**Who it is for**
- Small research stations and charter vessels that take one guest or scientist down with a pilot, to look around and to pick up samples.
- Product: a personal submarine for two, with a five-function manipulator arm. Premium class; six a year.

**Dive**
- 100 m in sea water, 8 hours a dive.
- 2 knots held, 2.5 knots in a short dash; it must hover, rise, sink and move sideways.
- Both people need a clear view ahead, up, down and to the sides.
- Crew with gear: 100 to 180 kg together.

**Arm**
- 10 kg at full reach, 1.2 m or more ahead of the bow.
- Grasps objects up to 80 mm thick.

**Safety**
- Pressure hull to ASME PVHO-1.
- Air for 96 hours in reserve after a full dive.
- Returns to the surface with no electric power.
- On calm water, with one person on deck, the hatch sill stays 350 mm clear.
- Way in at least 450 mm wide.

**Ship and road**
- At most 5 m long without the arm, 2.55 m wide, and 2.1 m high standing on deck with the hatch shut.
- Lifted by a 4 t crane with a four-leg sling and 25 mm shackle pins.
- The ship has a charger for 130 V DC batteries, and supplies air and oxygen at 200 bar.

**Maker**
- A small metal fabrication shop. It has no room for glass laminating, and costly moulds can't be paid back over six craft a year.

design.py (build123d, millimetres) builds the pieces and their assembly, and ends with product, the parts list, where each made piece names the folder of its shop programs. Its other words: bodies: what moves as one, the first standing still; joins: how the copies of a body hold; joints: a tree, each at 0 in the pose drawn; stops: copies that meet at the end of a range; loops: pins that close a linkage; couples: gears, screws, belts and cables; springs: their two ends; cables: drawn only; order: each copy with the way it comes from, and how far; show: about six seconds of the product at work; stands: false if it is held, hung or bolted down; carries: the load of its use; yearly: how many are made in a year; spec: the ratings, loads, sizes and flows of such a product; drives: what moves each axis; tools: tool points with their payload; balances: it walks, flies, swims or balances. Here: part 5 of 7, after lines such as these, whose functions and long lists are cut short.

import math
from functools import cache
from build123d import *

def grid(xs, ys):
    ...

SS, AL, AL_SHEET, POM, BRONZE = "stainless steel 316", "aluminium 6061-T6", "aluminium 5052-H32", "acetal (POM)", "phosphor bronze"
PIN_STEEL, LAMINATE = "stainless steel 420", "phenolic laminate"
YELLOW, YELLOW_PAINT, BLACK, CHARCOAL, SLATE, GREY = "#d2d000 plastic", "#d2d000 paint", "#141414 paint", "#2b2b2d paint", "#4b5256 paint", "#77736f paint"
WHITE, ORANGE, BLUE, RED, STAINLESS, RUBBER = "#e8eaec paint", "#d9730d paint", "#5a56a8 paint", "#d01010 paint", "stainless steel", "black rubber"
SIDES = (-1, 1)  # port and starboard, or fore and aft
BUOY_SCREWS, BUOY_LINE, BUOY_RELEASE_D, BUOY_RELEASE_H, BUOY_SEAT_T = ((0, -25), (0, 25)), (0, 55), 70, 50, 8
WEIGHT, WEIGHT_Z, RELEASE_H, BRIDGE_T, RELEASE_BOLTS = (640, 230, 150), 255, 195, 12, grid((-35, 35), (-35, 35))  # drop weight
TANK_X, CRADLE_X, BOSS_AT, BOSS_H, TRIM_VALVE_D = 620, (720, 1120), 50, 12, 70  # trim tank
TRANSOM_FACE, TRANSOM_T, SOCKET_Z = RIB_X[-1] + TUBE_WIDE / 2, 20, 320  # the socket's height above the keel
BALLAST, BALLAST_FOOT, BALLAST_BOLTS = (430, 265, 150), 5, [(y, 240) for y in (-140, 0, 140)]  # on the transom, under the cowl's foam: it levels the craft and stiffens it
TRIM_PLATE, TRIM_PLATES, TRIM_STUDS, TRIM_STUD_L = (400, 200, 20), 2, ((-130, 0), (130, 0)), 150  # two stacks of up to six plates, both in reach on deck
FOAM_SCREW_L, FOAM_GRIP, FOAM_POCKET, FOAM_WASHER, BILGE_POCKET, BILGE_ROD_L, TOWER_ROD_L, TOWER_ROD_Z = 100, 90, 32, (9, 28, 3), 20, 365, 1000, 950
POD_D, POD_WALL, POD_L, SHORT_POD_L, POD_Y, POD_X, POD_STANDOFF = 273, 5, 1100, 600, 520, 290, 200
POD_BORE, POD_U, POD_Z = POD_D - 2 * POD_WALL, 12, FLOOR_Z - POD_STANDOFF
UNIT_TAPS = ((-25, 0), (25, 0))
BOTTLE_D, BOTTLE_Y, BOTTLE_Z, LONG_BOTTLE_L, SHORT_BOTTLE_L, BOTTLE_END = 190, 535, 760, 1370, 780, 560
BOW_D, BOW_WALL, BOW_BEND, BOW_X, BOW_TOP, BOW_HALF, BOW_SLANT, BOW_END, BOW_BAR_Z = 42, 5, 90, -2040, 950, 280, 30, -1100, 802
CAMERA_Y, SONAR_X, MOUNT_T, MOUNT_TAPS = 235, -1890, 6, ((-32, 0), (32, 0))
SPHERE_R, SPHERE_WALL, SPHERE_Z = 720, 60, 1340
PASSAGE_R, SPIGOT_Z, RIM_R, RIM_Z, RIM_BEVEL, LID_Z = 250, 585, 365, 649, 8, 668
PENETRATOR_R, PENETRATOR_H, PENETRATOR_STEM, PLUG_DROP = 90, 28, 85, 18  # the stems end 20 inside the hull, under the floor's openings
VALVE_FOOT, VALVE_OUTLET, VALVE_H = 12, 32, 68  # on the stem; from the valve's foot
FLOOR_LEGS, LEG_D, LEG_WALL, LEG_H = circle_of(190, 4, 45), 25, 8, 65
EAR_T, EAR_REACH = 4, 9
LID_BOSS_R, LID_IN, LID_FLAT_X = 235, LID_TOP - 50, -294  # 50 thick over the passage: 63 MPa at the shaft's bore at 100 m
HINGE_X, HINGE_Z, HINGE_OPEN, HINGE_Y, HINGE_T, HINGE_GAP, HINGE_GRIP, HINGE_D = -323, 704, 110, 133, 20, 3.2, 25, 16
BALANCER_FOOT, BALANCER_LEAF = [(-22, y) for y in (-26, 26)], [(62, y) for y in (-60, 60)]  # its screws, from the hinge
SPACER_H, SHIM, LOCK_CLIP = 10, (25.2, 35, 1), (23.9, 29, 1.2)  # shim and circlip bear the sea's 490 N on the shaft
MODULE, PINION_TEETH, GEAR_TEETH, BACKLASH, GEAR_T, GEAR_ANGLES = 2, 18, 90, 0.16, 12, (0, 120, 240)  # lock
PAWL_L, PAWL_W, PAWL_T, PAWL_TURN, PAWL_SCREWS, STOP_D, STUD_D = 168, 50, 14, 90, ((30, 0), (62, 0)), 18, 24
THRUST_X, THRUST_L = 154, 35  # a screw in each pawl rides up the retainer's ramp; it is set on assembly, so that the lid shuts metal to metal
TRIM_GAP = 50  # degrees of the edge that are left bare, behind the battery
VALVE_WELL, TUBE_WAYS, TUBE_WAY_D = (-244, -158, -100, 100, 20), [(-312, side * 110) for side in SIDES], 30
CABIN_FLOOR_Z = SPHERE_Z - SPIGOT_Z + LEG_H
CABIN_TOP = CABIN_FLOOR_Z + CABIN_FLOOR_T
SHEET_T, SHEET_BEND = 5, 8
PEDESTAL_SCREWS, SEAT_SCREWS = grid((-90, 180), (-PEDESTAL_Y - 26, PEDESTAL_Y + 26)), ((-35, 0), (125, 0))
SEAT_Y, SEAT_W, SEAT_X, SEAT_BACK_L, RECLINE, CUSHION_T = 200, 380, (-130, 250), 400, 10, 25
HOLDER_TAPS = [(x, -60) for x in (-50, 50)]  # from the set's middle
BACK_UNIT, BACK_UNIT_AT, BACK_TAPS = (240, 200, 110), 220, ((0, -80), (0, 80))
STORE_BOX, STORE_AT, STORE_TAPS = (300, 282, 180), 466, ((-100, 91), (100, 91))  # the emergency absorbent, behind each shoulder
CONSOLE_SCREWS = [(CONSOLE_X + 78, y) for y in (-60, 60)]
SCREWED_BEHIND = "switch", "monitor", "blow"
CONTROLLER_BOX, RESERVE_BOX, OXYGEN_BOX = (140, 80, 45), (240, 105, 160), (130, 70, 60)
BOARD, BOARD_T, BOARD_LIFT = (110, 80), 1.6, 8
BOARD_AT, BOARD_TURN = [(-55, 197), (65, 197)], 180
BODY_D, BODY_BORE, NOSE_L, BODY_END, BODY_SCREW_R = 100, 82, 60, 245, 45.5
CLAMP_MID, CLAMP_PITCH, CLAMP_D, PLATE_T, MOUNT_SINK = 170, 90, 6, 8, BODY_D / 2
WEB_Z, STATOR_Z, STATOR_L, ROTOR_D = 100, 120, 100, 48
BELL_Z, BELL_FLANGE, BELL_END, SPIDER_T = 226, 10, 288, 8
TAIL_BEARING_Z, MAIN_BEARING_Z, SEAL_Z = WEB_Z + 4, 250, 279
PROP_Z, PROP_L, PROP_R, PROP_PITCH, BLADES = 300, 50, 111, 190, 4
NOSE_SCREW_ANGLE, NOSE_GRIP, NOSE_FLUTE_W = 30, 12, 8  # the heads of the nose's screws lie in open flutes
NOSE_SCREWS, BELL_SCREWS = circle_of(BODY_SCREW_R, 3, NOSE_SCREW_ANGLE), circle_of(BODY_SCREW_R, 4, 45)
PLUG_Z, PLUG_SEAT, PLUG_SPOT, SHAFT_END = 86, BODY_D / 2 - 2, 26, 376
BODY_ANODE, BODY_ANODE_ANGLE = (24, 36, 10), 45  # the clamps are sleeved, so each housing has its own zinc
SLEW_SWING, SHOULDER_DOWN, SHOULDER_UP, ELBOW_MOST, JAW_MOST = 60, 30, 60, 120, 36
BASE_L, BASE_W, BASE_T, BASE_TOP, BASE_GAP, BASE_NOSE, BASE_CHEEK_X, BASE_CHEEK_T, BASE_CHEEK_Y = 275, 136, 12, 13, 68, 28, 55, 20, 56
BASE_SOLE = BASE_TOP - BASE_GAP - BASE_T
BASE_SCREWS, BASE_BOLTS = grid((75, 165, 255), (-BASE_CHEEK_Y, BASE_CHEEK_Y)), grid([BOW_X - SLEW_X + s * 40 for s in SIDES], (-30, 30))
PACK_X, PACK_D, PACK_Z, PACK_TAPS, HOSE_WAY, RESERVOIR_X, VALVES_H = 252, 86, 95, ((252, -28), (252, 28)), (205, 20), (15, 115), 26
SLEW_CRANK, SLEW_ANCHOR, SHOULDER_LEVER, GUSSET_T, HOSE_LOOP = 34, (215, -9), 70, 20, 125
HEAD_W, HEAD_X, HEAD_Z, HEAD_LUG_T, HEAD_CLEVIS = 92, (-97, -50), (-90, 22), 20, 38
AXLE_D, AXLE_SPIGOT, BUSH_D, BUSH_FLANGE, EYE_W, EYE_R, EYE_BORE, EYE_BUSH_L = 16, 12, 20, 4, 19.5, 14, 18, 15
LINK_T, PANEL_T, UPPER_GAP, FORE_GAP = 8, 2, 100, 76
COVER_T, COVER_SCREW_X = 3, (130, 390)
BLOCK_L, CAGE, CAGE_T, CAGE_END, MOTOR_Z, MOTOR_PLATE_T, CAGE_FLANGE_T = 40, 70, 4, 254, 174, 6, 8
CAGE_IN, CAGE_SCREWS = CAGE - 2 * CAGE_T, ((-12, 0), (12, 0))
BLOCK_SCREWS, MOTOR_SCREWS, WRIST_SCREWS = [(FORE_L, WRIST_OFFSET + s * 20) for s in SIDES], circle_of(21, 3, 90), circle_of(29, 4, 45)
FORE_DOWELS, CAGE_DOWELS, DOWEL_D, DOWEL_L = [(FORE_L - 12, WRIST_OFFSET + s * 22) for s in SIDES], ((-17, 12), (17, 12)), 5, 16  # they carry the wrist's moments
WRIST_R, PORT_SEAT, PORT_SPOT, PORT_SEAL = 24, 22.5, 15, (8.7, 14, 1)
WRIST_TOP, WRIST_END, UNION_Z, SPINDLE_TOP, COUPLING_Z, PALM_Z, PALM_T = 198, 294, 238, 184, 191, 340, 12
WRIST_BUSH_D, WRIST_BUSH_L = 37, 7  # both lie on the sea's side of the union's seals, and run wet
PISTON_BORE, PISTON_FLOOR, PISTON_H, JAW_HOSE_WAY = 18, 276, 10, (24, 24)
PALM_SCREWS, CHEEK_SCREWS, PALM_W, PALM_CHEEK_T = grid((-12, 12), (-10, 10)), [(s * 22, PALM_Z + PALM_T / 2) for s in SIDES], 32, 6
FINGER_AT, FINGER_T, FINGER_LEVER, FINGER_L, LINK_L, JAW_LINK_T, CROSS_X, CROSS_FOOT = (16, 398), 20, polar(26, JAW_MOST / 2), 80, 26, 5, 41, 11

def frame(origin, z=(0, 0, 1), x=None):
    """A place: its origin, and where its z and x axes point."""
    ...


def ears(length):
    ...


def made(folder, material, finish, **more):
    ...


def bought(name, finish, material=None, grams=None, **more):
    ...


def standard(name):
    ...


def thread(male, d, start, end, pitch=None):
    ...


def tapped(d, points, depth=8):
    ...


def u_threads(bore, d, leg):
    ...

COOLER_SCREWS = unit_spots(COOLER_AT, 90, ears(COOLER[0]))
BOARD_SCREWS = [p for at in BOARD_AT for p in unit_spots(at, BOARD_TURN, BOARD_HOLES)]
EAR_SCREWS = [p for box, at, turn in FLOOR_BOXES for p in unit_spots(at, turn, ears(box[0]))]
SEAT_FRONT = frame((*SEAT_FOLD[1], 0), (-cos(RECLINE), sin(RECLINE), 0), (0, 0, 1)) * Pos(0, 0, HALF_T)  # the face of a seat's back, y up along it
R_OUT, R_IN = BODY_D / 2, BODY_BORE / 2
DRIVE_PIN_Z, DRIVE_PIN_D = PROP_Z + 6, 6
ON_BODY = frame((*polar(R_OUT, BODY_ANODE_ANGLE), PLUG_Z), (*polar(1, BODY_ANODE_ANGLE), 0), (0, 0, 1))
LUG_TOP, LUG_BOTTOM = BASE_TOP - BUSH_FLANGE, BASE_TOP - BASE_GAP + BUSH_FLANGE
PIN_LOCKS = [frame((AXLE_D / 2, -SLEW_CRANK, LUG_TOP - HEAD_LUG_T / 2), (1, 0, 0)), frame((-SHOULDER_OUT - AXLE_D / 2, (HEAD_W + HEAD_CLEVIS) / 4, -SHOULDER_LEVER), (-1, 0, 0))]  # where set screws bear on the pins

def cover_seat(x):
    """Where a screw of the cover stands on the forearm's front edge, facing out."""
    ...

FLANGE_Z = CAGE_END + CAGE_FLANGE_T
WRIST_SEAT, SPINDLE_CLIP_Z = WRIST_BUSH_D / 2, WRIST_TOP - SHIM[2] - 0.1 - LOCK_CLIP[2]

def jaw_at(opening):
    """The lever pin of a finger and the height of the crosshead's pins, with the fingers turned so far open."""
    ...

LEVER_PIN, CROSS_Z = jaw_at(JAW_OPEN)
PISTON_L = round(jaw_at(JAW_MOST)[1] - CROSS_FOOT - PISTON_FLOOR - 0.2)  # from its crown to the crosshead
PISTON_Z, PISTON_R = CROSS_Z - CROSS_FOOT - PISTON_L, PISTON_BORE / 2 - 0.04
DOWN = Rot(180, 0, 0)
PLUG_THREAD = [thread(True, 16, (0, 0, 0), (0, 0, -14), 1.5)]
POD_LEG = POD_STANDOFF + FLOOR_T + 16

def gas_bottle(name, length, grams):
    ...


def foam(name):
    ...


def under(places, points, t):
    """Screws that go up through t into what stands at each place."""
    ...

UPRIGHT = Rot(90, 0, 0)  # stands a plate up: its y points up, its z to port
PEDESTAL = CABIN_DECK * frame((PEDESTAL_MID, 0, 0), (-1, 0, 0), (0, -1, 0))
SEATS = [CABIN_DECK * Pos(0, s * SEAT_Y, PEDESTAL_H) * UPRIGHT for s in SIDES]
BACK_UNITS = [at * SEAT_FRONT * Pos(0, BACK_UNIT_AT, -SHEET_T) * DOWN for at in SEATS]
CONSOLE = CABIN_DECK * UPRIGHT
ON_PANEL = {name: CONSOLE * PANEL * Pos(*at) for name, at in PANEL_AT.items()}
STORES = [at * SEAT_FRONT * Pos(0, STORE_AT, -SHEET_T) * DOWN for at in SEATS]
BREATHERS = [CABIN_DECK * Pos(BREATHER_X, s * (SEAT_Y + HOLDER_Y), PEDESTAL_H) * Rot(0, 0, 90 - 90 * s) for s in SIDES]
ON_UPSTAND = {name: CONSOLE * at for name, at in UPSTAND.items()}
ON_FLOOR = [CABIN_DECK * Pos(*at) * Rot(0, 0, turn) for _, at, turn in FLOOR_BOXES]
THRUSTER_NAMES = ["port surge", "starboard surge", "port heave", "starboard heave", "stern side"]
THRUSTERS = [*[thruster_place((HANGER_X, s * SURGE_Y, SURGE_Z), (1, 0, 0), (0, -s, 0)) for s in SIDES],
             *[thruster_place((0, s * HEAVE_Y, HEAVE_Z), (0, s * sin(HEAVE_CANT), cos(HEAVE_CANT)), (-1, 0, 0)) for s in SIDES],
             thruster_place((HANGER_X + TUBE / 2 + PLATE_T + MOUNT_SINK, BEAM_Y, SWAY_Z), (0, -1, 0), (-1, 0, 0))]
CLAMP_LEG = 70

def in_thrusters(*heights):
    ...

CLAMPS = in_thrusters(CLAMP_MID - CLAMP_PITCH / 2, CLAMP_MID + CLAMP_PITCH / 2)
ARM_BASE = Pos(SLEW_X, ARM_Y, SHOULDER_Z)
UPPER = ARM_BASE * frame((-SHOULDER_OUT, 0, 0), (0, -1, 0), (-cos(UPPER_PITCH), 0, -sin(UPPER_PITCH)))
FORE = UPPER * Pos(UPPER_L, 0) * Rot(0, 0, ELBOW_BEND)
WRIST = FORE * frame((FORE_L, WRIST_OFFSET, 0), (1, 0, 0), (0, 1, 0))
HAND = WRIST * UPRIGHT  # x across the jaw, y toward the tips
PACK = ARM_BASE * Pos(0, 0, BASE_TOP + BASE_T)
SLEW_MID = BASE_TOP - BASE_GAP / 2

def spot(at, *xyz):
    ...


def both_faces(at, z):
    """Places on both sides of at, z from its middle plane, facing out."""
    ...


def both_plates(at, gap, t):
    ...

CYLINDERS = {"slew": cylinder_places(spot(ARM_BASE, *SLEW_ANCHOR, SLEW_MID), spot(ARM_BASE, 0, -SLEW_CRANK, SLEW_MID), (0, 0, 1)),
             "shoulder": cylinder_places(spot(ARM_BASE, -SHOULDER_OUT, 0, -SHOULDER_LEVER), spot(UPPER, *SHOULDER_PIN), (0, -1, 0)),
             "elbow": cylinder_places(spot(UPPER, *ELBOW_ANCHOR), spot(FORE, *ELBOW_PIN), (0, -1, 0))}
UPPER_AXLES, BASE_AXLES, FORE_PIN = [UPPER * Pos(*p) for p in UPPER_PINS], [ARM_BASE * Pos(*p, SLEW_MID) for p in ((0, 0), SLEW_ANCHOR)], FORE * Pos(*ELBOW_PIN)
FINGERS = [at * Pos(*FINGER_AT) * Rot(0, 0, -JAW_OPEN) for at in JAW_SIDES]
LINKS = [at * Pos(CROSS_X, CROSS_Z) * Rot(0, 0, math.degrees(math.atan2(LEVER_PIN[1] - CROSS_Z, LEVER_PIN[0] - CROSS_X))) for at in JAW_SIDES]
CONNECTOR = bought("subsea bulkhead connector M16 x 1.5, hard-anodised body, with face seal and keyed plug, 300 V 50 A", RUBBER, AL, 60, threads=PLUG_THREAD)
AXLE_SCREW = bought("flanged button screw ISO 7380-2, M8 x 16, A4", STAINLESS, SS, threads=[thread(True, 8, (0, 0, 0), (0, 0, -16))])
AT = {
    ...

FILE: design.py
    "Cabin floor": [Pos(0, 0, CABIN_FLOOR_Z)],
    "Cabin grommet": [Pos(0, 0, CABIN_FLOOR_Z)],
    "Floor trim": [Pos(0, 0, CABIN_FLOOR_Z) * Rot(0, 0, TRIM_GAP / 2)],
    "Well trim": [Pos(0, 0, CABIN_FLOOR_Z)],
    "Tube grommet": [Pos(*p, CABIN_FLOOR_Z) for p in TUBE_WAYS],
    "Floor screw": [Pos(*p, CABIN_TOP) for p in FLOOR_LEGS],
    "Pedestal": [PEDESTAL],
    "Console": [CONSOLE],
    "Furniture screw": [Pos(*p, CABIN_TOP + SHEET_T) for p in PEDESTAL_SCREWS + CONSOLE_SCREWS],
    "Seat pan": SEATS,
    "Seat screw": [at * frame((x, SHEET_T, 0), (0, 1, 0)) for at in SEATS for x, _ in SEAT_SCREWS],
    "Cushion": [place for at in SEATS for place in (at * frame((SEAT_X[0], SHEET_T, 0), (0, 1, 0), (0, 0, 1)), at * SEAT_FRONT * Pos(0, BACK_UNIT_AT + BACK_TAPS[0][1] + SEAT_X[0] - SEAT_SCREWS[0][0]))],
    "Scrubber": BACK_UNITS[:1],
    "Air conditioner": BACK_UNITS[1:],
    "Absorbent case": STORES,
    "Back screw": [place for unit, store in zip(BACK_UNITS, STORES) for place in under([unit], BACK_TAPS, SHEET_T) + under([store], STORE_TAPS, SHEET_T)],
    "Touch screen": [ON_PANEL["screen"]],
    "Joystick": [ON_PANEL["stick"]],
    "Stop button": [ON_PANEL["stop"]],
    "Gas monitor": [ON_UPSTAND["monitor"]],
    "Telephone": [ON_PANEL["phone"]],
    "Main switch": [ON_UPSTAND["switch"]],
    "Blow valve": [ON_UPSTAND["blow"]],
    "Hand pump": [ON_UPSTAND["pump"]],
    "Breathing set": BREATHERS,
    "Breather holder": BREATHERS,
    "Holder screw": [at * Pos(*p, SHEET_T) for at in BREATHERS for p in HOLDER_TAPS],
    "Controller": ON_FLOOR[:1],
    "Reserve battery": ON_FLOOR[1:],
    "Oxygen panel": [ON_UPSTAND["oxygen"]],
    "Panel screw": under([*ON_PANEL.values(), *[ON_UPSTAND[name] for name in SCREWED_BEHIND]], UNIT_TAPS, SHEET_T),
    "Pump screw": under([ON_UPSTAND["pump"]], UNIT_TAPS, SHEET_T),
    "Oxygen panel screw": [ON_UPSTAND["oxygen"] * Pos(*p, EAR_T) for p in ears(OXYGEN_BOX[0])],
    "Ear screw": [Pos(*p, z + EAR_T) for points, z in ((COOLER_SCREWS, SPHERE_Z - SPIGOT_Z), (EAR_SCREWS, CABIN_TOP)) for p in points],
    "Output board": [Pos(*at, CABIN_TOP + BOARD_LIFT) * Rot(0, 0, BOARD_TURN) for at in BOARD_AT],
    "Board spacer": [Pos(*p, CABIN_TOP) for p in BOARD_SCREWS],
    "Board screw": [Pos(*p, CABIN_TOP + BOARD_LIFT + BOARD_T) for p in BOARD_SCREWS],
    "Thruster body": THRUSTERS,
    "Bearing web": THRUSTERS,
    "End bell": THRUSTERS,
    "Thruster nose": THRUSTERS,
    "Bladder": THRUSTERS,
    "Nose screw": [at * DOWN * Pos(*p, NOSE_GRIP) for at in in_thrusters(NOSE_L) for p in NOSE_SCREWS],
    "Stator": in_thrusters(STATOR_Z),
    "Rotor": in_thrusters(STATOR_Z + 5),
    "Thruster shaft": THRUSTERS,
    "Tail bearing outer": in_thrusters(TAIL_BEARING_Z),
    "Tail bearing inner": in_thrusters(TAIL_BEARING_Z),
    "Main bearing outer": in_thrusters(MAIN_BEARING_Z),
    "Main bearing inner": in_thrusters(MAIN_BEARING_Z),
    "Bore clip": in_thrusters(MAIN_BEARING_Z - 1.5),
    "Shaft clip": in_thrusters(MAIN_BEARING_Z + 20),
    "Shaft seal": in_thrusters(SEAL_Z),
    "Bell seal": in_thrusters(BELL_Z + 8),
    "Duct spider": THRUSTERS,
    "Duct": THRUSTERS,
    "Bell washer": [at * Pos(*p) for at in in_thrusters(BODY_END + BELL_FLANGE + SPIDER_T) for p in BELL_SCREWS],
    "Bell screw": [at * Pos(*p, 0.8) for at in in_thrusters(BODY_END + BELL_FLANGE + SPIDER_T) for p in BELL_SCREWS],
    "Fill plug": [at * frame((R_OUT - 0.5, 0, PLUG_Z), (1, 0, 0)) for at in THRUSTERS],
    "Thruster anode": [at * ON_BODY for at in THRUSTERS],
    "Thruster anode screw": [at * ON_BODY * Pos(0, 0, BODY_ANODE[2]) for at in THRUSTERS],
    "Drive pin": [at * frame((0, -20, DRIVE_PIN_Z), (0, 1, 0)) for at in THRUSTERS],
    "Propeller": THRUSTERS,
    "Propeller washer": in_thrusters(PROP_Z + PROP_L),
    "Propeller nut": in_thrusters(PROP_Z + PROP_L + 2.5),
    "Thruster connector": [at * frame((0, PLUG_SEAT, PLUG_Z), (0, 1, 0)) for at in THRUSTERS],
    "Thruster U-bolt": CLAMPS,
    "Thruster nut": [at * frame((s * (BODY_D + CLAMP_D) / 2, MOUNT_SINK + PLATE_T, 0), (0, 1, 0)) for at in CLAMPS for s in SIDES],
    "Arm gusset": [frame((BOW_X - GUSSET_T / 2, 0, 0), (1, 0, 0))],
    "Arm pad": [ARM_BASE * Pos(0, 0, BASE_SOLE - BASE_T)],
    "Arm washer": under([ARM_BASE * Pos(0, 0, BASE_SOLE)], BASE_BOLTS, BASE_T),
    "Arm bolt": under([ARM_BASE * Pos(0, 0, BASE_SOLE)], BASE_BOLTS, BASE_T + 2),
    "Base sole": [ARM_BASE * Pos(0, 0, BASE_SOLE)],
    "Base top": [ARM_BASE * Pos(0, 0, BASE_TOP)],
    "Base cheek": [ARM_BASE * Pos(0, s * BASE_CHEEK_Y + BASE_CHEEK_T / 2, BASE_SOLE + BASE_T) * UPRIGHT for s in SIDES],
    "Base screw": [at * Pos(*p) for at in both_faces(ARM_BASE * Pos(0, 0, SLEW_MID), BASE_GAP / 2 + BASE_T) for p in BASE_SCREWS],
    "Base axle": BASE_AXLES[1:],
    "Slew axle": BASE_AXLES[:1],
    "Base axle screw": [place for at in BASE_AXLES for place in both_faces(at, BASE_GAP / 2 + BASE_T)],
    "Base sleeve": both_faces(BASE_AXLES[1], 10),
    "Valve manifold": [PACK],
    "Pump motor": [ARM_BASE * frame((PACK_X - 23, 0, PACK_Z), (-1, 0, 0))],
    "Pack screw": under([PACK], PACK_TAPS, BASE_T),
    "Slew barrel": CYLINDERS["slew"][:1],
    "Slew rod": CYLINDERS["slew"][1:],
    "Slew head": [ARM_BASE],
    "Crank pin": [ARM_BASE * Pos(0, -SLEW_CRANK, LUG_BOTTOM)],
    "Clevis pin": [CYLINDERS["shoulder"][0] * Pos(0, 0, -45)],
    "Pin screw": [ARM_BASE * at * Pos(0, 0, 10) for at in PIN_LOCKS],
    "Head sleeve": both_faces(CYLINDERS["shoulder"][0], 10),
    "Joint bush": both_faces(UPPER, HEAD_W / 2) + both_faces(FORE, FORE_GAP / 2 + LINK_T),
    "Slew bush": both_faces(BASE_AXLES[0], BASE_GAP / 2 - BUSH_FLANGE),
    "Arm barrel": [CYLINDERS[name][0] for name in ("shoulder", "elbow")],
    "Arm rod": [CYLINDERS[name][1] for name in ("shoulder", "elbow")],
    "Eye bush": [at * Pos(0, 0, -EYE_BUSH_L / 2) for eyes in CYLINDERS.values() for at in eyes],
    "Upper plate": both_plates(UPPER, UPPER_GAP, LINK_T),
    "Upper panel": both_plates(UPPER, UPPER_GAP - 2 * PANEL_T, PANEL_T),
    "Upper axle": UPPER_AXLES,
    "Upper axle screw": [place for at in UPPER_AXLES for place in both_faces(at, UPPER_GAP / 2 + LINK_T)],
    "Upper sleeve": [place for at in UPPER_AXLES[2:4] for place in both_faces(at, 10)],
    "Fore plate": both_plates(FORE, FORE_GAP, LINK_T),
    "Fore panel": both_plates(FORE, FORE_GAP - 2 * PANEL_T, PANEL_T),
    "Fore axle": [FORE_PIN],
    "Fore axle screw": both_faces(FORE_PIN, FORE_GAP / 2 + LINK_T),
    "Fore sleeve": both_faces(FORE_PIN, 10),
    "Fore cover": [FORE],
    "Cover screw": [FORE * cover_seat(x) * Pos(s * (FORE_GAP + LINK_T) / 2, 0, COVER_T) for x in COVER_SCREW_X for s in SIDES],
    "Wrist block": [WRIST],
    "Block screw": [place for p in BLOCK_SCREWS for place in both_faces(FORE * Pos(*p), FORE_GAP / 2 + LINK_T)],
    "Cage face": [WRIST * frame((s * CAGE_IN / 2, 0, 0), (s, 0, 0), (0, s, 0)) for s in SIDES],
    "Cage side": [WRIST * frame((0, s * CAGE_IN / 2, 0), (0, s, 0), (-s, 0, 0)) for s in SIDES],
    "Motor plate": [WRIST * Pos(0, 0, MOTOR_Z)],
    "Cage flange": [WRIST * Pos(0, 0, CAGE_END)],
    "Cage screw": [WRIST * frame((s * CAGE / 2, y, 0), (s, 0, 0)) for s in SIDES for y, _ in CAGE_SCREWS],
    "Wrist dowel": [place for p in FORE_DOWELS for place in both_faces(FORE * Pos(*p), FORE_GAP / 2 + LINK_T - DOWEL_L)] + [WRIST * frame((s * (CAGE / 2 - DOWEL_L), y, z), (s, 0, 0)) for s in SIDES for y, z in CAGE_DOWELS],
    "Hose grommet": [WRIST * Pos(*JAW_HOSE_WAY, MOTOR_Z)],
    "Wrist motor": [WRIST * Pos(0, 0, MOTOR_Z)],
    "Wrist motor shaft": [WRIST * Pos(0, 0, MOTOR_Z)],
    "Motor screw": [WRIST * Pos(*p, MOTOR_Z + MOTOR_PLATE_T) for p in MOTOR_SCREWS],
    "Wrist housing": [WRIST],
    "Wrist screw": [WRIST * Pos(*p, FLANGE_Z + 8) for p in WRIST_SCREWS],
    "Jaw port": [WRIST * frame((PORT_SEAT + PORT_SEAL[2], 0, UNION_Z), (1, 0, 0))],
    "Port washer": [WRIST * frame((PORT_SEAT, 0, UNION_Z), (1, 0, 0))],
    "Wrist bush": [WRIST * Pos(0, 0, WRIST_TOP + WRIST_BUSH_L) * DOWN, WRIST * Pos(0, 0, WRIST_END - WRIST_BUSH_L)],
    "Wrist spindle": [WRIST],
    "Spindle shim": [WRIST * Pos(0, 0, WRIST_TOP - SHIM[2] - 0.05)],
    "Spindle clip": [WRIST * Pos(0, 0, SPINDLE_CLIP_Z)],
    "Union seal": [WRIST * Pos(0, 0, UNION_Z + s * 12) for s in SIDES],
    "Coupling pin": [WRIST * frame((0, -12, COUPLING_Z), (0, 1, 0))],
    "Jaw piston": [WRIST * Pos(0, 0, PISTON_Z)],
    "Piston seal": [WRIST * Pos(0, 0, PISTON_Z + 5)],
    "Jaw spring": [WRIST * Pos(0, 0, PISTON_Z + PISTON_H)],
    "Palm block": [WRIST * Pos(0, 0, PALM_Z)],
    "Palm screw": [WRIST * Pos(*p, PALM_Z + PALM_T) for p in PALM_SCREWS],
    "Palm cheek": both_plates(HAND, PALM_W, PALM_CHEEK_T),
    "Cheek screw": [place for p in CHEEK_SCREWS for place in both_faces(HAND * Pos(*p), PALM_W / 2 + PALM_CHEEK_T)],
    "Finger pin": FINGERS,
    "Finger washer": [place for at in FINGERS for place in both_faces(at, FINGER_T / 2 + 0.05)],
    "Crosshead": [HAND * Pos(0, CROSS_Z)],
    "Finger": [at * Pos(0, 0, -FINGER_T / 2) for at in FINGERS],
    "Link pin": [at * Pos(x, 0, -15) for at in LINKS for x in (0, LINK_L)],
    "Jaw link": [place for at in LINKS for place in both_faces(at, FINGER_T / 2 + 0.5)],
}


BALANCER = "counterbalance hinge 150 N m, 120 degrees, spiral springs in a 50 x 190 barrel, with friction stay"
SHIM_RING = bought("shim ring DIN 988, 25 x 35 x 1, A4", STAINLESS, SS)
SHAFT_CLIP = bought("circlip DIN 471 25 x 1.2, stainless", STAINLESS, "stainless spring steel 301", flexible=True)
WRIST_MOTOR = "subsea orbital hydraulic motor 20 cm3, 30 N m, stainless case and shaft 16"
POWER_PACK = "compensated hydraulic power pack 130 V 700 W, 160 bar, with relief valve, five 24 V valves, flow regulators and check valves"
PIECES = {
    "Guard": made("guard", SS, BLACK),
    "Hoop": made("hoop", SS, BLACK),
    "Rim plate": made("rim_plate", SS, BLACK),
    "Low stay": made("low_stay", SS, BLACK),
    "Top stay": made("top_stay", SS, BLACK),
    "Stay bolt": standard("ISO4017 M10x25"),
    "Guard plug": bought("domed weld-in cap for 55 x 3 tube, 316", BLACK, SS),
    "Outer bag panel": made("outer_bag_panel", "rubber CR", RUBBER),
    "Inner bag panel": made("inner_bag_panel", "rubber CR", RUBBER),
    "Bag flange": bought("glue-on bag flange with 12 mm hose barb", "black plastic", "PVC"),
    "Bag relief valve": bought("glue-on overpressure valve for lift bags, 40 bore, opens at 0.07 bar", "black plastic", "PVC"),
    "Right shell": made("right_shell", "ASA", YELLOW),
    "Left shell": made("left_shell", "ASA", YELLOW),
    "Shell sleeve": bought("compression limiter for M6, 8 x 17.2, A4", STAINLESS, SS),
    "Shell screw": standard("ISO7380 M6x25"),
    "Shell nut": standard("ISO7040 M6"),
    "Step pad": made("step_pad", "rubber EPDM", "#26282a rubber"),
    "Cowl": made("cowl", "ASA", YELLOW),
    "Deck screw": bought("ISO10642 M6x16", BLACK, SS),
    "Deck tread": made("deck_tread", "rubber EPDM", "#3a4044 rubber"),
    "Cowl foam": bought("two-part rigid polyurethane foam, 250 kg/m3, poured", CHARCOAL, "foam", 68100),
    "Collar lug": made("collar_lug", SS, SLATE),
    "Collar post": made("collar_post", SS, SLATE),
    "Collar washer": bought("large washer ISO 7094, 11 x 34 x 3, A4", BLACK, SS),
    "Collar screw": bought("ISO4762 M10x25", BLACK, SS),
    "Port skirt": made("port_skirt", "ASA", YELLOW),
    "Starboard skirt": made("starboard_skirt", "ASA", YELLOW),
    "Skirt screw": standard("ISO7380 M5x16"),
    "Skirt nut": standard("ISO7040 M5"),
    "Buoy": bought("foam-filled marker buoy 216 x 253 for 190 m, with 150 m of 2 mm line on its reel", "#d01010 plastic", "HDPE", 2900, threads=tapped(8, [(0, 0)], 16)),
    "Buoy release": bought("subsea release with M8 stud, locked by a spring, opened by oil at 100 bar", "dark grey anodised aluminium", AL, 600,
                           threads=[thread(True, 8, (0, 0, 0), (0, 0, BUOY_SEAT_T + 14)), *tapped(6, BUOY_SCREWS, -14)]),
    "Buoy screw": standard("ISO10642 M6x20"),
    "Port cheek": made("port_cheek", AL_SHEET, YELLOW_PAINT, inside=BLACK),
    "Starboard cheek": made("starboard_cheek", AL_SHEET, YELLOW_PAINT, inside=BLACK),
    "Low step": made("low_step", AL_SHEET, BLACK),
    "Middle step": made("middle_step", AL_SHEET, BLACK),
    "Top step": made("top_step", AL_SHEET, BLACK),
    "Step foot": made("step_foot", AL_SHEET, BLACK),
    "Cheek ledge": made("cheek_ledge", AL_SHEET, YELLOW_PAINT),
    "Foot screw": standard("ISO4762 M10x30"),
    "Rib bar": made("rib_bar", SS, SLATE),
    "Rib post": made("rib_post", SS, SLATE),
    "Longeron": made("longeron", SS, GREY),
    "Tube cap": made("tube_cap", SS, GREY),
    "Outrigger": made("outrigger", SS, SLATE),
    "Floor plate": made("floor_plate", SS, "#57504c paint"),
    "Side wall": made("side_wall", SS, CHARCOAL),
    "Capping": made("capping", SS, SLATE),
    "Sill": made("sill", SS, GREY),
    "Cabin post": made("cabin_post", SS, CHARCOAL),
    "Post pad": made("post_pad", SS, CHARCOAL),
    "Post knee": made("post_knee", SS, CHARCOAL),
    "Eye pad": made("eye_pad", SS, SLATE),
    "Lifting eye": made("lifting_eye", SS, SLATE),
    "Tower post": made("tower_post", SS, GREY),
    "Buoy seat": made("buoy_seat", SS, GREY),
    "Deck beam": made("deck_beam", SS, GREY),
    "Stern hanger": made("stern_hanger", SS, GREY),
    "Thruster beam": made("thruster_beam", SS, GREY),
    "Stern strut": made("stern_strut", SS, GREY),
    "Stern bar": made("stern_bar", SS, GREY),
    "Stanchion": made("stanchion", SS, BLACK),
    "Thruster stub": made("thruster_stub", SS, GREY),
    "Thruster plate": made("thruster_plate", SS, GREY),
    "Heave bracket": made("heave_bracket", SS, SLATE),
    "Saddle": made("saddle", SS, SLATE),
    "Bottle chock": made("bottle_chock", "rubber EPDM", RUBBER),
    "Neck fork": made("neck_fork", SS, SLATE),
    "Bridge": made("bridge", SS, SLATE),
    "Tank cradle": made("tank_cradle", SS, SLATE),
    "Transom": made("transom", SS, SLATE),
    "Ballast": made("ballast", "mild steel S235", BLACK),
    "Ballast bolt": standard(f"ISO4017 M12x{BALLAST[2] + TRANSOM_T}"),
    "Trim seat": made("trim_seat", SS, "#57504c paint"),
    "Trim stud": bought(f"ROD M12x{TRIM_STUD_L}", BLACK, SS),
    "Trim plate": made("trim_plate", "mild steel S235", "#57504c paint"),
    "Trim nut": standard("ISO7040 M12"),
    "Charging socket": bought("subsea charging socket 300 V 60 A with pilot contacts and blanking cap", "black plastic", "PA6-GF30", 600),
    "Socket screw": standard("ISO4762 M6x20"),
    "Drop weight": made("drop_weight", "mild steel S235", BLACK),
    "Weight release": bought("drop-weight release 10 kN with M20 stud, locked by a spring, opened by oil at 100 bar", STAINLESS, SS, 6000, threads=[thread(True, 20, (0, 0, 0), (0, 0, -32)), *[thread(False, 10, (*p, RELEASE_H), (*p, RELEASE_H - 20)) for p in RELEASE_BOLTS]]),
    "Release screw": standard("ISO4762 M10x30"),
    "Pod tube": made("pod_tube", SS, "#9a948e paint"),
    "Short pod tube": made("short_pod_tube", SS, "#9a948e paint"),
    "Tank tube": made("tank_tube", SS, "#9a948e paint"),
    "Tank socket": bought("weld socket M20 x 1.5", STAINLESS, SS, threads=[thread(False, 20, (0, 0, BOSS_H), (0, 0, -POD_WALL), 1.5)]),
    "Trim valve": bought("subsea tank head M20 x 1.5 with face seal, standpipe and 24 V flood valve", STAINLESS, SS, 1200, threads=[thread(True, 20, (0, 0, 0), (0, 0, -16), 1.5)]),
    "Pod dome": made("pod_dome", SS, "#9a948e paint"),
    "Seam band": made("seam_band", SS, "#9a948e paint"),
    "Pod flange": made("pod_flange", SS, "#9a948e paint"),
    "Cell pod cap": made("cell_pod_cap", AL, "dark grey anodised aluminium"),
    "Drive pod cap": made("drive_pod_cap", AL, "dark grey anodised aluminium"),
    "Cap seal": bought("O-ring 255 x 4 NBR", RUBBER, "rubber NBR"),
    "Cap screw": standard("ISO4762 M8x35"),
    "Cell module": bought("lithium iron phosphate battery module 130 V 10 kWh with protection board, thermistors, 50 A fuse, and a contactor with precharge", "#20407a plastic", "ABS", 95000),
    "Key screw": standard("ISO4762 M6x12"),
    "Module ring": bought("O-ring 248 x 8 NBR", RUBBER, "rubber NBR"),
    "Module pad": bought("domed rubber buffer 50 x 25, 55 Shore", RUBBER, "rubber EPDM"),
    "Pod connector": CONNECTOR,
    "Pod relief valve": bought("subsea relief valve M16 x 1.5 with face seal and bleed screw, opens at 0.7 bar", STAINLESS, SS, 80, threads=PLUG_THREAD),
    "Pod U-bolt": bought("U-bolt M12 for 273 pipe, long legs, A4", STAINLESS, SS, threads=u_threads(POD_D, POD_U, POD_LEG)),
    "Pod nut": standard("ISO7040 M12"),
    "Drive tray": made("drive_tray", AL_SHEET, "aluminium"),
    "Tray shoe": made("tray_shoe", AL, "aluminium"),
    "Shoe screw": standard("ISO10642 M4x12"),
    "Tray screw": standard("ISO4762 M6x12"),
    "Thruster drive": bought("brushless motor drive 130 V, 20 A rated, 40 A peak, with input fuse, Hall inputs and CAN", "#30343a paint", AL, 900, threads=tapped(4, UNIT_TAPS)),
    "Contactor": bought("DC contactor 200 V 200 A, coil 24 V", "black plastic", "PA6-GF30 V0", 430, threads=tapped(4, UNIT_TAPS)),
    "Feeder fuses": bought("fuse holder with four 50 A fuses for 200 V DC, and a common stud", "#8a2018 plastic", "PA6-GF30 V0", 450, threads=tapped(4, UNIT_TAPS)),
    "Fuse block": bought("DC bus bar with fuses of 200, 50, 10 and 10 A", "#8a2018 plastic", "PA6-GF30 V0", 600, threads=tapped(4, UNIT_TAPS)),
    "Converter": bought("isolated DC converter 130 V to 24 V, 1000 W", "aluminium", AL, 800, threads=tapped(4, UNIT_TAPS)),
    "Insulation monitor": bought("insulation monitor for 200 V DC, 24 V supply, with relay and CAN", "black plastic", "PA6-GF30 V0", 200, threads=tapped(4, UNIT_TAPS)),
    "Precharge unit": bought("precharge relay 200 V with 47 ohm 50 W resistor, coil 24 V", "aluminium", AL, 250, threads=tapped(4, UNIT_TAPS)),
    "Unit screw": standard("ISO4762 M4x10"),
    "Long air bottle": gas_bottle("steel air bottle 33 L 200 bar, M25 x 2 neck, G5/8 valve with gauge port", LONG_BOTTLE_L, 46000),
    "Short air bottle": gas_bottle("steel air bottle 17 L 200 bar, M25 x 2 neck, G5/8 valve with gauge port", SHORT_BOTTLE_L, 25000),
    "Oxygen bottle": gas_bottle("steel oxygen bottle 17 L 200 bar, valve with gauge port, and regulator", SHORT_BOTTLE_L, 26000),
    "Pressure sender": bought("subsea pressure sender 250 bar, 4 to 20 mA, oxygen-clean, M10 x 1", STAINLESS, SS, 110, threads=[thread(True, 10, (0, 0, 0), (0, 0, -9), 1)]),
    "Bottle strap": made("bottle_strap", SS, BLACK),
    "Strap bolt": standard("ISO4762 M8x20"),
    "Strap nut": standard("ISO7040 M8"),
    "Lug bolt": standard("ISO4762 M6x16"),
    "Lug nut": standard("ISO7040 M6"),
    "Ballast valve block": bought("subsea air manifold with reducer, 24 V blow and vent valves for four bags and a trim tank, and ports for a hand valve", "dark grey anodised aluminium", AL, 3500, threads=tapped(6, UNIT_TAPS, 12)),
    "Junction box": bought("oil-filled subsea junction box with 18 keyed sockets and a CAN module for four senders", "dark grey anodised aluminium", AL, 2200, threads=tapped(6, UNIT_TAPS, 12)),
    "Transducer": bought("underwater telephone transducer 27 kHz, with a pinger on its own cell", RUBBER, "rubber CR", 600, threads=tapped(6, UNIT_TAPS, 12)),
    "Anode": bought("zinc anode 150 x 60 x 25", "zinc", "zinc", threads=tapped(6, UNIT_TAPS, 12)),
    "Vent outlet": bought("non-return air outlet for 16 mm hose", "black plastic", POM, 120, threads=tapped(6, UNIT_TAPS, 12)),
    "Floor grommet": bought("grommet 65 x 70 for 6 mm plate", RUBBER, "rubber EPDM"),
    "Wall grommet": bought("grommet 25 x 30 for 8 mm plate", RUBBER, "rubber EPDM"),
    "Wall screw": bought("ISO4762 M6x16", CHARCOAL, SS),
    "Valve block screw": standard("ISO4762 M6x16"),
    "Flank block": foam("flank"),
    "Chine block": foam("chine"),
    "Wing block": foam("wing"),
    "Bilge block": foam("bilge"),
    "Keel block": foam("keel"),
    "Tower block": foam("tower"),
    "Stern block": foam("stern"),
    "Foam washer": bought("large washer ISO 7094, 9 x 28 x 3, A4", STAINLESS, SS),
    "Foam screw": standard(f"ISO4762 M8x{FOAM_SCREW_L}"),
    "Bilge rod": standard(f"ROD M8x{BILGE_ROD_L}"),
    "Tower rod": standard(f"ROD M8x{TOWER_ROD_L}"),
    "Foam nut": standard("ISO7040 M8"),
    "Bow hoop": made("bow_hoop", SS, GREY),
    "Tube plug": bought("domed weld-in cap for 42 x 5 tube, 316", GREY, SS),
    "Bow bar": made("bow_bar", SS, GREY),
    "Camera pad": made("camera_pad", SS, GREY),
    "Sonar bracket": made("sonar_bracket", SS, GREY),
    "Bow sleeve": bought("spacer tube for M10, 16 x 42, A4", STAINLESS, SS),
    "Bow bolt": standard("ISO4017 M10x65"),
    "Bow nut": standard("ISO7040 M10"),
    "Lamp": bought("subsea LED lamp 24 V 40 W on a swivel foot", "#101010 paint", AL, 450, threads=tapped(6, [(0, 0)], 16)),
    "Lamp lens": bought("subsea LED lamp 24 V 40 W on a swivel foot", "#f4f000 plastic", "glass", 30),
    "Lamp washer": bought("large washer ISO 7093, 6.4 x 18 x 1.6, A4", STAINLESS, SS),
    "Collar lamp screw": standard("ISO4762 M6x20"),
    "Bow lamp screw": standard("ISO4762 M6x55"),
    "Pan and tilt head": bought("subsea video camera 24 V on a pan and tilt head", "#101010 paint", AL, 2400, threads=tapped(6, MOUNT_TAPS, 9)),
    "Camera": bought("subsea video camera 24 V on a pan and tilt head", "#c8ccdc paint", AL, 1300),
    "Sonar": bought("scanning sonar head 24 V with depth and heading sensors", "#c4c4c2 paint", AL, 2500, threads=tapped(6, MOUNT_TAPS, 12)),
    "Sensor screw": standard("ISO4762 M6x14"),
    "Hemisphere": bought("cast acrylic hemisphere 1440 x 60 with grooved flange and polar seat, to ASME PVHO-1", "clear", "acrylic"),
    "Seat ring": made("seat_ring", SS, STAINLESS),
    "Upper ring": made("upper_ring", AL, "#33363a paint"),
    "Lower ring": made("lower_ring", AL, "#33363a paint"),
    "Equator gasket": made("equator_gasket", "rubber CR", RUBBER),
    "Dome seal": bought("O-ring 1440 x 7 NBR", RUBBER, "rubber NBR"),
    "Flange pad": made("flange_pad", "rubber EPDM", RUBBER),
    "Ring screw": standard("ISO10642 M10x70"),
    "Post bolt": standard("ISO4017 M12x30"),
    "Hatch ring": made("hatch_ring", AL, "#566066 paint"),
    "Bottom plate": made("bottom_plate", AL, "dark grey anodised aluminium"),
    "Cone seal": bought("O-ring 595 x 7 NBR", RUBBER, "rubber NBR"),
    "Retainer": made("retainer", AL, "dark grey anodised aluminium"),
    "Retainer gasket": made("retainer_gasket", "rubber EPDM", RUBBER),
    "Retainer screw": standard("ISO10642 M8x25"),
    "Penetrator": bought("hull penetrator M16 x 1.5, 316, with face seal, long stem and keyed plugs, the outer one angled", RUBBER, SS, 180, threads=PLUG_THREAD),
    "Gas penetrator": bought("hull fitting M16 x 1.5, 316, with face seal, long stem M14 x 1.5 and a union for 6 mm tube", STAINLESS, SS, 140, threads=[*PLUG_THREAD, thread(True, 14, (0, 0, -PENETRATOR_STEM), (0, 0, 16 - PENETRATOR_STEM), 1.5)]),
    "Hull valve": bought("angle stop valve 316, 200 bar, oxygen-clean, swivel nut M14 x 1.5, union for 6 mm tube", STAINLESS, SS, 130, threads=[thread(False, 14, (0, 0, 0), (0, 0, VALVE_FOOT + 2), 1.5)]),
    "Hull anode": bought("zinc disc anode 50 x 10", "zinc", "zinc"),
    "Anode screw": standard("ISO10642 M6x20"),
    "Cold plate": bought("liquid cold plate 130 x 70, for 8 mm hose", "aluminium", AL, 500),
    "Hatch seal": bought("O-ring 540 x 7 NBR, 50 Shore", RUBBER, "rubber NBR"),
    "Hinge lug": made("hinge_lug", SS, "#33363a paint"),
    "Hinge stop": made("hinge_stop", SS, "#33363a paint"),
    "Lug screw": standard("ISO10642 M6x30"),
    "Hinge washer": {"bought": "NYLON M16"},

    "Hinge screw": bought("shoulder screw ISO 7379, 16 x 25, M12, A4", STAINLESS, SS, threads=[thread(True, 12, (0, 0, -HINGE_GRIP), (0, 0, -HINGE_GRIP - 18))]),
    "Hatch lid": made("hatch_lid", AL, "#4c565a paint"),
    "Cabin valve": bought("cabin vent valve M20 x 1.5 with face seal: opened by hand from either side, relieves outward at 20 mbar", "#33363a paint", SS, 250, threads=[thread(True, 20, (0, 0, 0), (0, 0, -16), 1.5)]),
    "Hinge arm": made("hinge_arm", AL, "#33363a paint"),
    "Hinge arm screw": standard("ISO10642 M8x40"),
    "Balancer foot": bought(BALANCER, "#33363a paint", SS, 1600, threads=[thread(False, 8, (*p, LID_Z - HINGE_Z), (*p, LID_Z - HINGE_Z + 14)) for p in BALANCER_FOOT]),
    "Balancer leaf": bought(BALANCER, "#33363a paint", SS, 2000),
    "Balancer screw": bought("ISO10642 M8x20", "#33363a paint", SS),
    "Balancer foot screw": standard("ISO10642 M8x30"),
    "Hatch handle": made("hatch_handle", SS, "#33363a paint"),
    "Handle screw": standard("ISO10642 M6x40"),
    "Gear stud": made("gear_stud", SS, STAINLESS, threads=[thread(True, 12, (0, 0, LID_IN + 4), (0, 0, LID_IN + 16))]),
    "Stud washer": bought("large washer ISO 7094, 11 x 34 x 3, A4", STAINLESS, SS),
    "Stud screw": standard("ISO7380 M10x20"),
    "Stop post": made("stop_post", SS, STAINLESS, threads=[thread(True, 12, (0, 0, LID_IN + 4), (0, 0, LID_IN + 16))]),
    "Lock shaft": made("lock_shaft", SS, STAINLESS),
    "Lock seal": bought("O-ring 21 x 2.5 NBR", RUBBER, "rubber NBR"),
    "Wheel spacer": made("wheel_spacer", POM, "black plastic"),
    "Lock shim": SHIM_RING,
    "Lock clip": SHAFT_CLIP,
    "Handwheel": made("handwheel", AL, "#3c4448 paint"),
    "Wheel washer": bought("large washer ISO 7094, 9 x 28 x 3, A4", "#3c4448 paint", SS),
    "Wheel screw": bought("ISO7380 M8x16", "#3c4448 paint", SS),
    "Lock gear": made("lock_gear", BRONZE, "bronze"),
    "Pawl": made("pawl", SS, STAINLESS, threads=tapped(10, [(THRUST_X, 0)], PAWL_T)),
    "Pawl bush": made("pawl_bush", BRONZE, "bronze"),
    "Pawl screw": standard("ISO10642 M6x25"),
    "Thrust screw": bought("thrust screw M10 x 35, A4, with a bronze pad", STAINLESS, SS, threads=[thread(True, 10, (0, 0, 0), (0, 0, 5 - THRUST_L))]),
    "Thrust nut": standard("ISO4035 M10"),
    "Lock sensor": bought("inductive proximity sensor 24 V, PNP normally open, range 4 mm on all metals, flush, metal block 40 x 20 x 14, with 2 m lead and keyed plug", "dark grey anodised aluminium", AL, 30),
    "Lock sensor screw": standard("ISO4762 M3x25"),
    "Floor leg": made("floor_leg", AL, "aluminium"),
    "Cabin floor": made("cabin_floor", AL_SHEET, "#3a3634 paint"),
    "Cabin grommet": bought("edge trim for a 230 hole in 10 mm plate", RUBBER, "rubber EPDM"),
    "Floor trim": bought("edge trim for 10 mm plate, 2120 long", RUBBER, "rubber EPDM"),
    "Well trim": bought("edge trim for 10 mm plate, 540 long", RUBBER, "rubber EPDM"),
    "Tube grommet": bought("grommet 25 x 30 for 10 mm plate", RUBBER, "rubber EPDM"),
    "Floor screw": standard("ISO4762 M8x90"),
    "Pedestal": made("pedestal", AL_SHEET, "#8c927e paint"),
    "Console": made("console", AL_SHEET, CHARCOAL),
    "Furniture screw": standard("ISO7380 M5x10"),
    "Seat pan": made("seat_pan", AL_SHEET, CHARCOAL),
    "Seat screw": standard("ISO10642 M5x10"),
    "Cushion": made("cushion", "foam", "#2c2e36 plastic"),
    "Scrubber": bought("CO2 scrubber with two 24 V fans and soda lime fill", "#50545a plastic", "ABS", 9000, threads=tapped(5, BACK_TAPS)),
    "Air conditioner": bought("compact air conditioner 24 V 250 W, with a glycol-cooled condenser and its pump", "#50545a plastic", "ABS", 8000, threads=tapped(5, BACK_TAPS)),
    "Absorbent case": bought("sealed case with 8 kg of lithium hydroxide curtains, which take up CO2 without a fan", "#2c2e36 plastic", "ABS", 9700, threads=tapped(5, STORE_TAPS)),
    "Back screw": standard("ISO10642 M5x10"),
    "Touch screen": bought("7 inch touch screen 24 V", "black plastic", "ABS", 700, threads=tapped(4, UNIT_TAPS)),
    "Joystick": bought("three-axis proportional joystick with dead-man switch", "black plastic", "ABS", 450, threads=tapped(4, UNIT_TAPS)),
    "Stop button": bought("emergency stop button in a box, 2 NC, 24 V 6 A", "#c01010 plastic", "PC", 180, threads=tapped(4, UNIT_TAPS)),
    "Gas monitor": bought("oxygen, CO2 and cabin pressure monitor 24 V", "#50545a plastic", "ABS", 600, threads=tapped(4, UNIT_TAPS)),
    "Telephone": bought("underwater telephone 24 V, 27 kHz, with VHF radio and its own reserve cell", "black plastic", "ABS", 900, threads=tapped(4, UNIT_TAPS)),
    "Main switch": bought("key switch in a box, 24 V 6 A", "black plastic", "PC", 100, threads=tapped(4, UNIT_TAPS)),
    "Blow valve": bought("hand blow valve 20 bar, with gauges of air pressure and depth", STAINLESS, SS, 1500, threads=tapped(4, UNIT_TAPS)),
    "Hand pump": bought("hydraulic hand pump 160 bar, with its tank and a two-way selector, which a safety pin locks shut", RED, AL, 1400, threads=tapped(4, UNIT_TAPS)),
    "Breathing set": bought("emergency breathing set in its case", "#6a6e60 plastic", "ABS", 2200),
    "Breather holder": bought("spring clip holder for a breathing set", "#8c927e plastic", "PA6", 250, threads=tapped(5, HOLDER_TAPS, -6)),
    "Holder screw": standard("ISO10642 M5x12"),
    "Controller": bought("programmable controller 24 V with fused and switched outputs, video input, CAN and RS-485", "#50545a plastic", "ABS", 650),
    "Reserve battery": bought("sealed emergency battery 24 V 20 Ah with fuse", "black plastic", "ABS", 11000),
    "Oxygen panel": bought("oxygen dosing panel with two stop and check valves, flow meter 0 to 2 L/min and outlet", "#50545a plastic", "ABS", 900),
    "Panel screw": standard("ISO4762 M4x10"),
    "Pump screw": standard("ISO10642 M4x12"),
    "Oxygen panel screw": standard("ISO7380 M5x10"),
    "Ear screw": standard("ISO4762 M5x12"),
    "Output board": made("output_board", "FR4", "green"),
    "Board spacer": bought("nylon spacer 3.2 x 6 x 8", "white plastic", "PA6"),
    "Board screw": standard("ISO4762 M3x14"),
    "Thruster body": made("thruster_body", AL, WHITE),
    "Bearing web": made("bearing_web", AL, "aluminium"),
    "End bell": made("end_bell", AL, WHITE),
    "Thruster nose": made("thruster_nose", "PA12", WHITE),
    "Bladder": bought("rolling diaphragm 84 x 36 NBR", RUBBER, "rubber NBR"),
    "Nose screw": standard("ISO4762 M4x20"),
    "Stator": bought("frameless brushless motor 82 x 100, 130 V 2 kW, 9.5 N m, with Hall sensors", "copper", "electrical steel M270-35A", 2300),
    "Rotor": bought("frameless brushless motor 82 x 100, 130 V 2 kW, 9.5 N m, with Hall sensors", "blackened steel", "steel C45", 1000),
    "Thruster shaft": made("thruster_shaft", SS, STAINLESS, threads=[thread(True, 12, (0, 0, PROP_Z + PROP_L), (0, 0, SHAFT_END - 6))]),
    "Tail bearing outer": {"bought": "BEARING 6002"},
    "Tail bearing inner": {"bought": "BEARING 6002"},
    "Main bearing outer": bought("angular contact ball bearing 7003, back-to-back pair 17 x 35 x 20", "steel", "bearing steel 100Cr6", 50),
    "Main bearing inner": bought("angular contact ball bearing 7003, back-to-back pair 17 x 35 x 20", "steel", "bearing steel 100Cr6", 30),
    "Bore clip": bought("circlip DIN 472 35 x 1.5", "blackened steel", "spring steel", flexible=True),
    "Shaft clip": bought("circlip DIN 471 17 x 1", "blackened steel", "spring steel", flexible=True),
    "Shaft seal": bought("spring-loaded lip seal 17 x 30 x 7 FKM", RUBBER, "rubber FKM"),
    "Bell seal": bought("O-ring 76 x 3 NBR", RUBBER, "rubber NBR"),
    "Duct spider": made("duct_spider", "PA12", WHITE),
    "Duct": made("duct", "PA12", "#0c0c0c plastic"),
    "Bell washer": standard("ISO7089 M4"),
    "Bell screw": standard("ISO4762 M4x25"),
    "Fill plug": bought("sealing plug DIN 906 M8 x 1, A4", WHITE, SS, threads=[thread(True, 8, (0, 0, 0), (0, 0, -8), 1)]),
    "Thruster anode": bought("zinc saddle anode 36 x 24 x 10, for 100 tube", "zinc", "zinc"),
    "Thruster anode screw": standard("ISO10642 M5x16"),
    "Drive pin": standard("grooved pin ISO 8742, 6 x 40, A4"),
    "Propeller": made("propeller", "PA12", "#c01010 plastic"),
    "Propeller washer": standard("ISO7089 M12"),
    "Propeller nut": standard("ISO7040 M12"),
    "Thruster connector": CONNECTOR,
    "Thruster U-bolt": bought("U-bolt M6 for 100 pipe, A4, sleeved", BLACK, SS, threads=u_threads(BODY_D, CLAMP_D, CLAMP_LEG)),
    "Thruster nut": standard("ISO7040 M6"),
    "Arm gusset": made("arm_gusset", SS, GREY),
    "Arm pad": made("arm_pad", SS, GREY),
    "Arm washer": standard("ISO7089 M10"),
    "Arm bolt": standard("ISO4762 M10x25"),
    "Base sole": made("base_sole", AL, BLACK),
    "Base top": made("base_top", AL, BLACK),
    "Base cheek": made("base_cheek", AL, BLACK),
    "Base screw": standard("ISO10642 M8x25"),
    "Base axle": made("base_axle", PIN_STEEL, STAINLESS),
    "Slew axle": made("slew_axle", PIN_STEEL, STAINLESS),
    "Base axle screw": AXLE_SCREW,
    "Base sleeve": made("base_sleeve", POM, "black plastic"),
    "Valve manifold": bought(POWER_PACK, BLACK, AL, 3800, threads=tapped(6, PACK_TAPS, 14)),
    "Pump motor": bought(POWER_PACK, RED, AL, 2400),
    "Pack screw": standard("ISO4762 M6x25"),
    "Slew barrel": bought("subsea hydraulic cylinder 25/12 x 60, 210 bar", "dark grey anodised aluminium", AL, 330),
    "Slew rod": bought("subsea hydraulic cylinder 25/12 x 60, 210 bar", "chrome", SS, 190),
    "Slew head": made("slew_head", AL, BLACK),
    "Crank pin": standard("ISO2338 16x60"),
    "Clevis pin": standard("ISO2338 16x90"),
    "Pin screw": standard("ISO4026 M5x10"),
    "Head sleeve": made("head_sleeve", POM, "black plastic"),
    "Joint bush": made("joint_bush", LAMINATE, "#2a2018 plastic"),
    "Slew bush": made("slew_bush", LAMINATE, "#2a2018 plastic"),
    "Arm barrel": bought("subsea hydraulic cylinder 25/12 x 102, 210 bar", "dark grey anodised aluminium", AL, 440),
    "Arm rod": bought("subsea hydraulic cylinder 25/12 x 102, 210 bar", "chrome", SS, 230),
    "Eye bush": bought("wrapped bronze bush ISO 3547, 16 x 18 x 15", "bronze", BRONZE),
    "Upper plate": made("upper_plate", AL, ORANGE),
    "Upper panel": made("upper_panel", AL_SHEET, BLUE),
    "Upper axle": made("upper_axle", PIN_STEEL, STAINLESS),
    "Upper axle screw": AXLE_SCREW,
    "Upper sleeve": made("upper_sleeve", POM, "black plastic"),
    "Fore plate": made("fore_plate", AL, BLACK),
    "Fore panel": made("fore_panel", AL_SHEET, BLUE),
    "Fore axle": made("fore_axle", PIN_STEEL, STAINLESS),
    "Fore axle screw": bought("ultra-low head socket screw M8 x 16, head 16 x 1.5, A4", STAINLESS, SS, threads=[thread(True, 8, (0, 0, 0), (0, 0, -16))]),
    "Fore sleeve": made("fore_sleeve", POM, "black plastic"),
    "Fore cover": made("fore_cover", AL_SHEET, BLACK),
    "Cover screw": standard("ISO7380 M4x10"),
    "Wrist block": made("wrist_block", AL, BLACK),
    "Block screw": standard("ISO7380 M6x20"),
    "Cage face": made("cage_face", SS, "#8c9090 paint"),
    "Cage side": made("cage_side", SS, "#8c9090 paint"),
    "Motor plate": made("motor_plate", SS, "#8c9090 paint"),
    "Cage flange": made("cage_flange", SS, "#8c9090 paint"),
    "Cage screw": standard("ISO7380 M8x16"),
    "Wrist dowel": standard("grooved pin ISO 8740, 5 x 16, A4"),
    "Hose grommet": bought("grommet 4 x 7 for 6 mm plate", RUBBER, "rubber EPDM"),
    "Wrist motor": bought(WRIST_MOTOR, CHARCOAL, SS, 1900, threads=[thread(False, 6, (*p, 0), (*p, -12)) for p in MOTOR_SCREWS]),
    "Wrist motor shaft": bought(WRIST_MOTOR, STAINLESS, SS, 60),
    "Motor screw": standard("ISO4762 M6x16"),
    "Wrist housing": made("wrist_housing", AL, CHARCOAL),
    "Wrist screw": standard("ISO4762 M4x16"),
    "Jaw port": bought("swivel hose fitting M8 x 1, 210 bar", STAINLESS, SS, 15, threads=[thread(True, 8, (0, 0, 0), (0, 0, -8), 1)]),
    "Port washer": bought("bonded sealing washer for M8, 8.7 x 14 x 1, stainless with NBR lip", STAINLESS, SS),
    "Wrist bush": made("wrist_bush", LAMINATE, "#2a2018 plastic"),
    "Wrist spindle": made("wrist_spindle", SS, CHARCOAL),
    "Spindle shim": SHIM_RING,
    "Spindle clip": SHAFT_CLIP,
    "Union seal": bought("O-ring 21 x 2.5 NBR, 90 Shore", RUBBER, "rubber NBR"),
    "Coupling pin": standard("grooved pin ISO 8740, 5 x 24, A4"),
    "Jaw piston": made("jaw_piston", SS, STAINLESS, threads=[thread(True, 6, (0, 0, PISTON_L + 2.5), (0, 0, PISTON_L + 12))]),
    "Piston seal": bought("O-ring 14 x 2.5 NBR, 90 Shore", RUBBER, "rubber NBR"),
    "Jaw spring": made("jaw_spring", "stainless steel 304", STAINLESS),
    "Palm block": made("palm_block", AL, CHARCOAL),
    "Palm screw": standard("ISO10642 M4x20"),
    "Palm cheek": made("palm_cheek", AL, CHARCOAL),
    "Cheek screw": standard("ISO7380 M4x12"),
    "Finger pin": made("finger_pin", PIN_STEEL, STAINLESS),
    "Finger washer": made("finger_washer", POM, "black plastic"),
    "Crosshead": made("crosshead", SS, CHARCOAL),
    "Finger": made("finger", SS, CHARCOAL),
    "Link pin": standard("grooved pin ISO 8742, 6 x 30, A4"),
    "Jaw link": made("jaw_link", BRONZE, "bronze"),
}


# ---- Copies by name


def pick(kind, *numbers):
    return [f"{kind}-{n}" for n in numbers]


def share(k, count, *kinds):
    """The copies of these kinds that belong to the k-th of count like sub-assemblies."""
    return [f"{kind}-{n + 1}" for kind in kinds for n in range(k * len(AT[kind]) // count, (k + 1) * len(AT[kind]) // count)]


def each(*kinds):
    return share(0, 1, *kinds)


def place_of(copy):
    kind, _, number = copy.rpartition("-")
    return AT[kind][int(number) - 1]


def numbers(vector):
    return [round(c, 5) + 0 for c in vector]


def heading(at, way):
    return numbers(spot(at, *way) - at.position)


XP, XN, YP, YN, ZP, ZN = (1, 0, 0), (-1, 0, 0), (0, 1, 0), (0, -1, 0), (0, 0, 1), (0, 0, -1)

# ---- What moves
PROPELLERS = [f"{name} propeller" for name in THRUSTER_NAMES]
PAWLS, JAW_NAMES = ["rear pawl", "starboard pawl", "port pawl"], ["rear", "front"]
CYLINDER_PARTS = ["Slew barrel-1", "Slew rod-1", "Arm barrel-1", "Arm rod-1", "Arm barrel-2", "Arm rod-2"]
BODIES = {
    "frame": [],
    **{name: share(k, 5, "Rotor", "Thruster shaft", "Tail bearing inner", "Main bearing inner", "Shaft clip", "Drive pin", "Propeller", "Propeller washer", "Propeller nut") for k, name in enumerate(PROPELLERS)},
    "hatch": each("Hatch lid", "Hinge arm", "Hinge arm screw", "Hatch handle", "Handle screw", "Gear stud", "Stud washer", "Stud screw", "Stop post", "Balancer leaf", "Balancer screw", "Wheel spacer", "Cabin valve")
    + ["Hull anode-1", "Anode screw-1"],
    "lock": each("Lock shaft", "Lock seal", "Lock shim", "Lock clip", "Handwheel", "Wheel washer", "Wheel screw"),
    **{name: share(k, 3, "Lock gear", "Pawl", "Pawl bush", "Pawl screw", "Thrust screw", "Thrust nut") for k, name in enumerate(PAWLS)},
    "slew head": each("Slew head", "Crank pin", "Clevis pin", "Pin screw", "Head sleeve", "Slew bush") + pick("Joint bush", 1, 2),
    "upper arm": each("Upper plate", "Upper panel", "Upper axle", "Upper axle screw", "Upper sleeve"),
    "forearm": each("Fore plate", "Fore panel", "Fore axle", "Fore axle screw", "Fore sleeve", "Fore cover", "Cover screw", "Wrist block", "Block screw", "Cage face", "Cage side", "Motor plate", "Hose grommet", "Cage flange",
                    "Cage screw", "Wrist dowel", "Wrist motor", "Motor screw", "Wrist housing", "Wrist screw", "Jaw port", "Port washer", "Wrist bush") + pick("Joint bush", 3, 4),
    "hand": each("Wrist motor shaft", "Wrist spindle", "Spindle shim", "Spindle clip", "Union seal", "Coupling pin", "Jaw spring", "Palm block", "Palm screw", "Palm cheek", "Cheek screw", "Finger pin", "Finger washer"),
    "jaw piston": each("Jaw piston", "Piston seal", "Crosshead") + pick("Link pin", 1, 3),
    **{f"{name} finger": pick("Finger", k + 1) + pick("Link pin", 2 * k + 2) for k, name in enumerate(JAW_NAMES)},
    **{f"{name} links": share(k, 2, "Jaw link") for k, name in enumerate(JAW_NAMES)},
    **{f"{name} {part}": [copy, bush] for (name, part), copy, bush in zip(grid(CYLINDERS, ("barrel", "rod")), CYLINDER_PARTS, each("Eye bush"))},
}


def pivot(at, axis=ZP):
    return {"at": numbers(at.position), "axis": heading(at, axis)}


def joint(name, kind, on, moves, at, limits=None, axis=ZP, **more):
    return {"name": name, "type": kind, "on": on, "moves": moves, **pivot(at, axis), **({"range": [round(v, 2) for v in limits]} if limits else {}), **more}


def cylinder_joints(name, on, closed, stroke):
    anchor, pin = CYLINDERS[name]
    out = (pin.position - anchor.position).length - closed
    return [joint(f"{name} barrel", "hinge", on, f"{name} barrel", anchor), joint(f"{name} stroke", "slide", f"{name} barrel", f"{name} rod", anchor, (-out, stroke - out), XP)]


LOCK_RATIO = GEAR_TEETH / PINION_TEETH
LOCK_OPEN, JAW_STROKE = -PAWL_TURN * LOCK_RATIO, [jaw_at(a)[1] - CROSS_Z for a in (JAW_MOST, 0)]
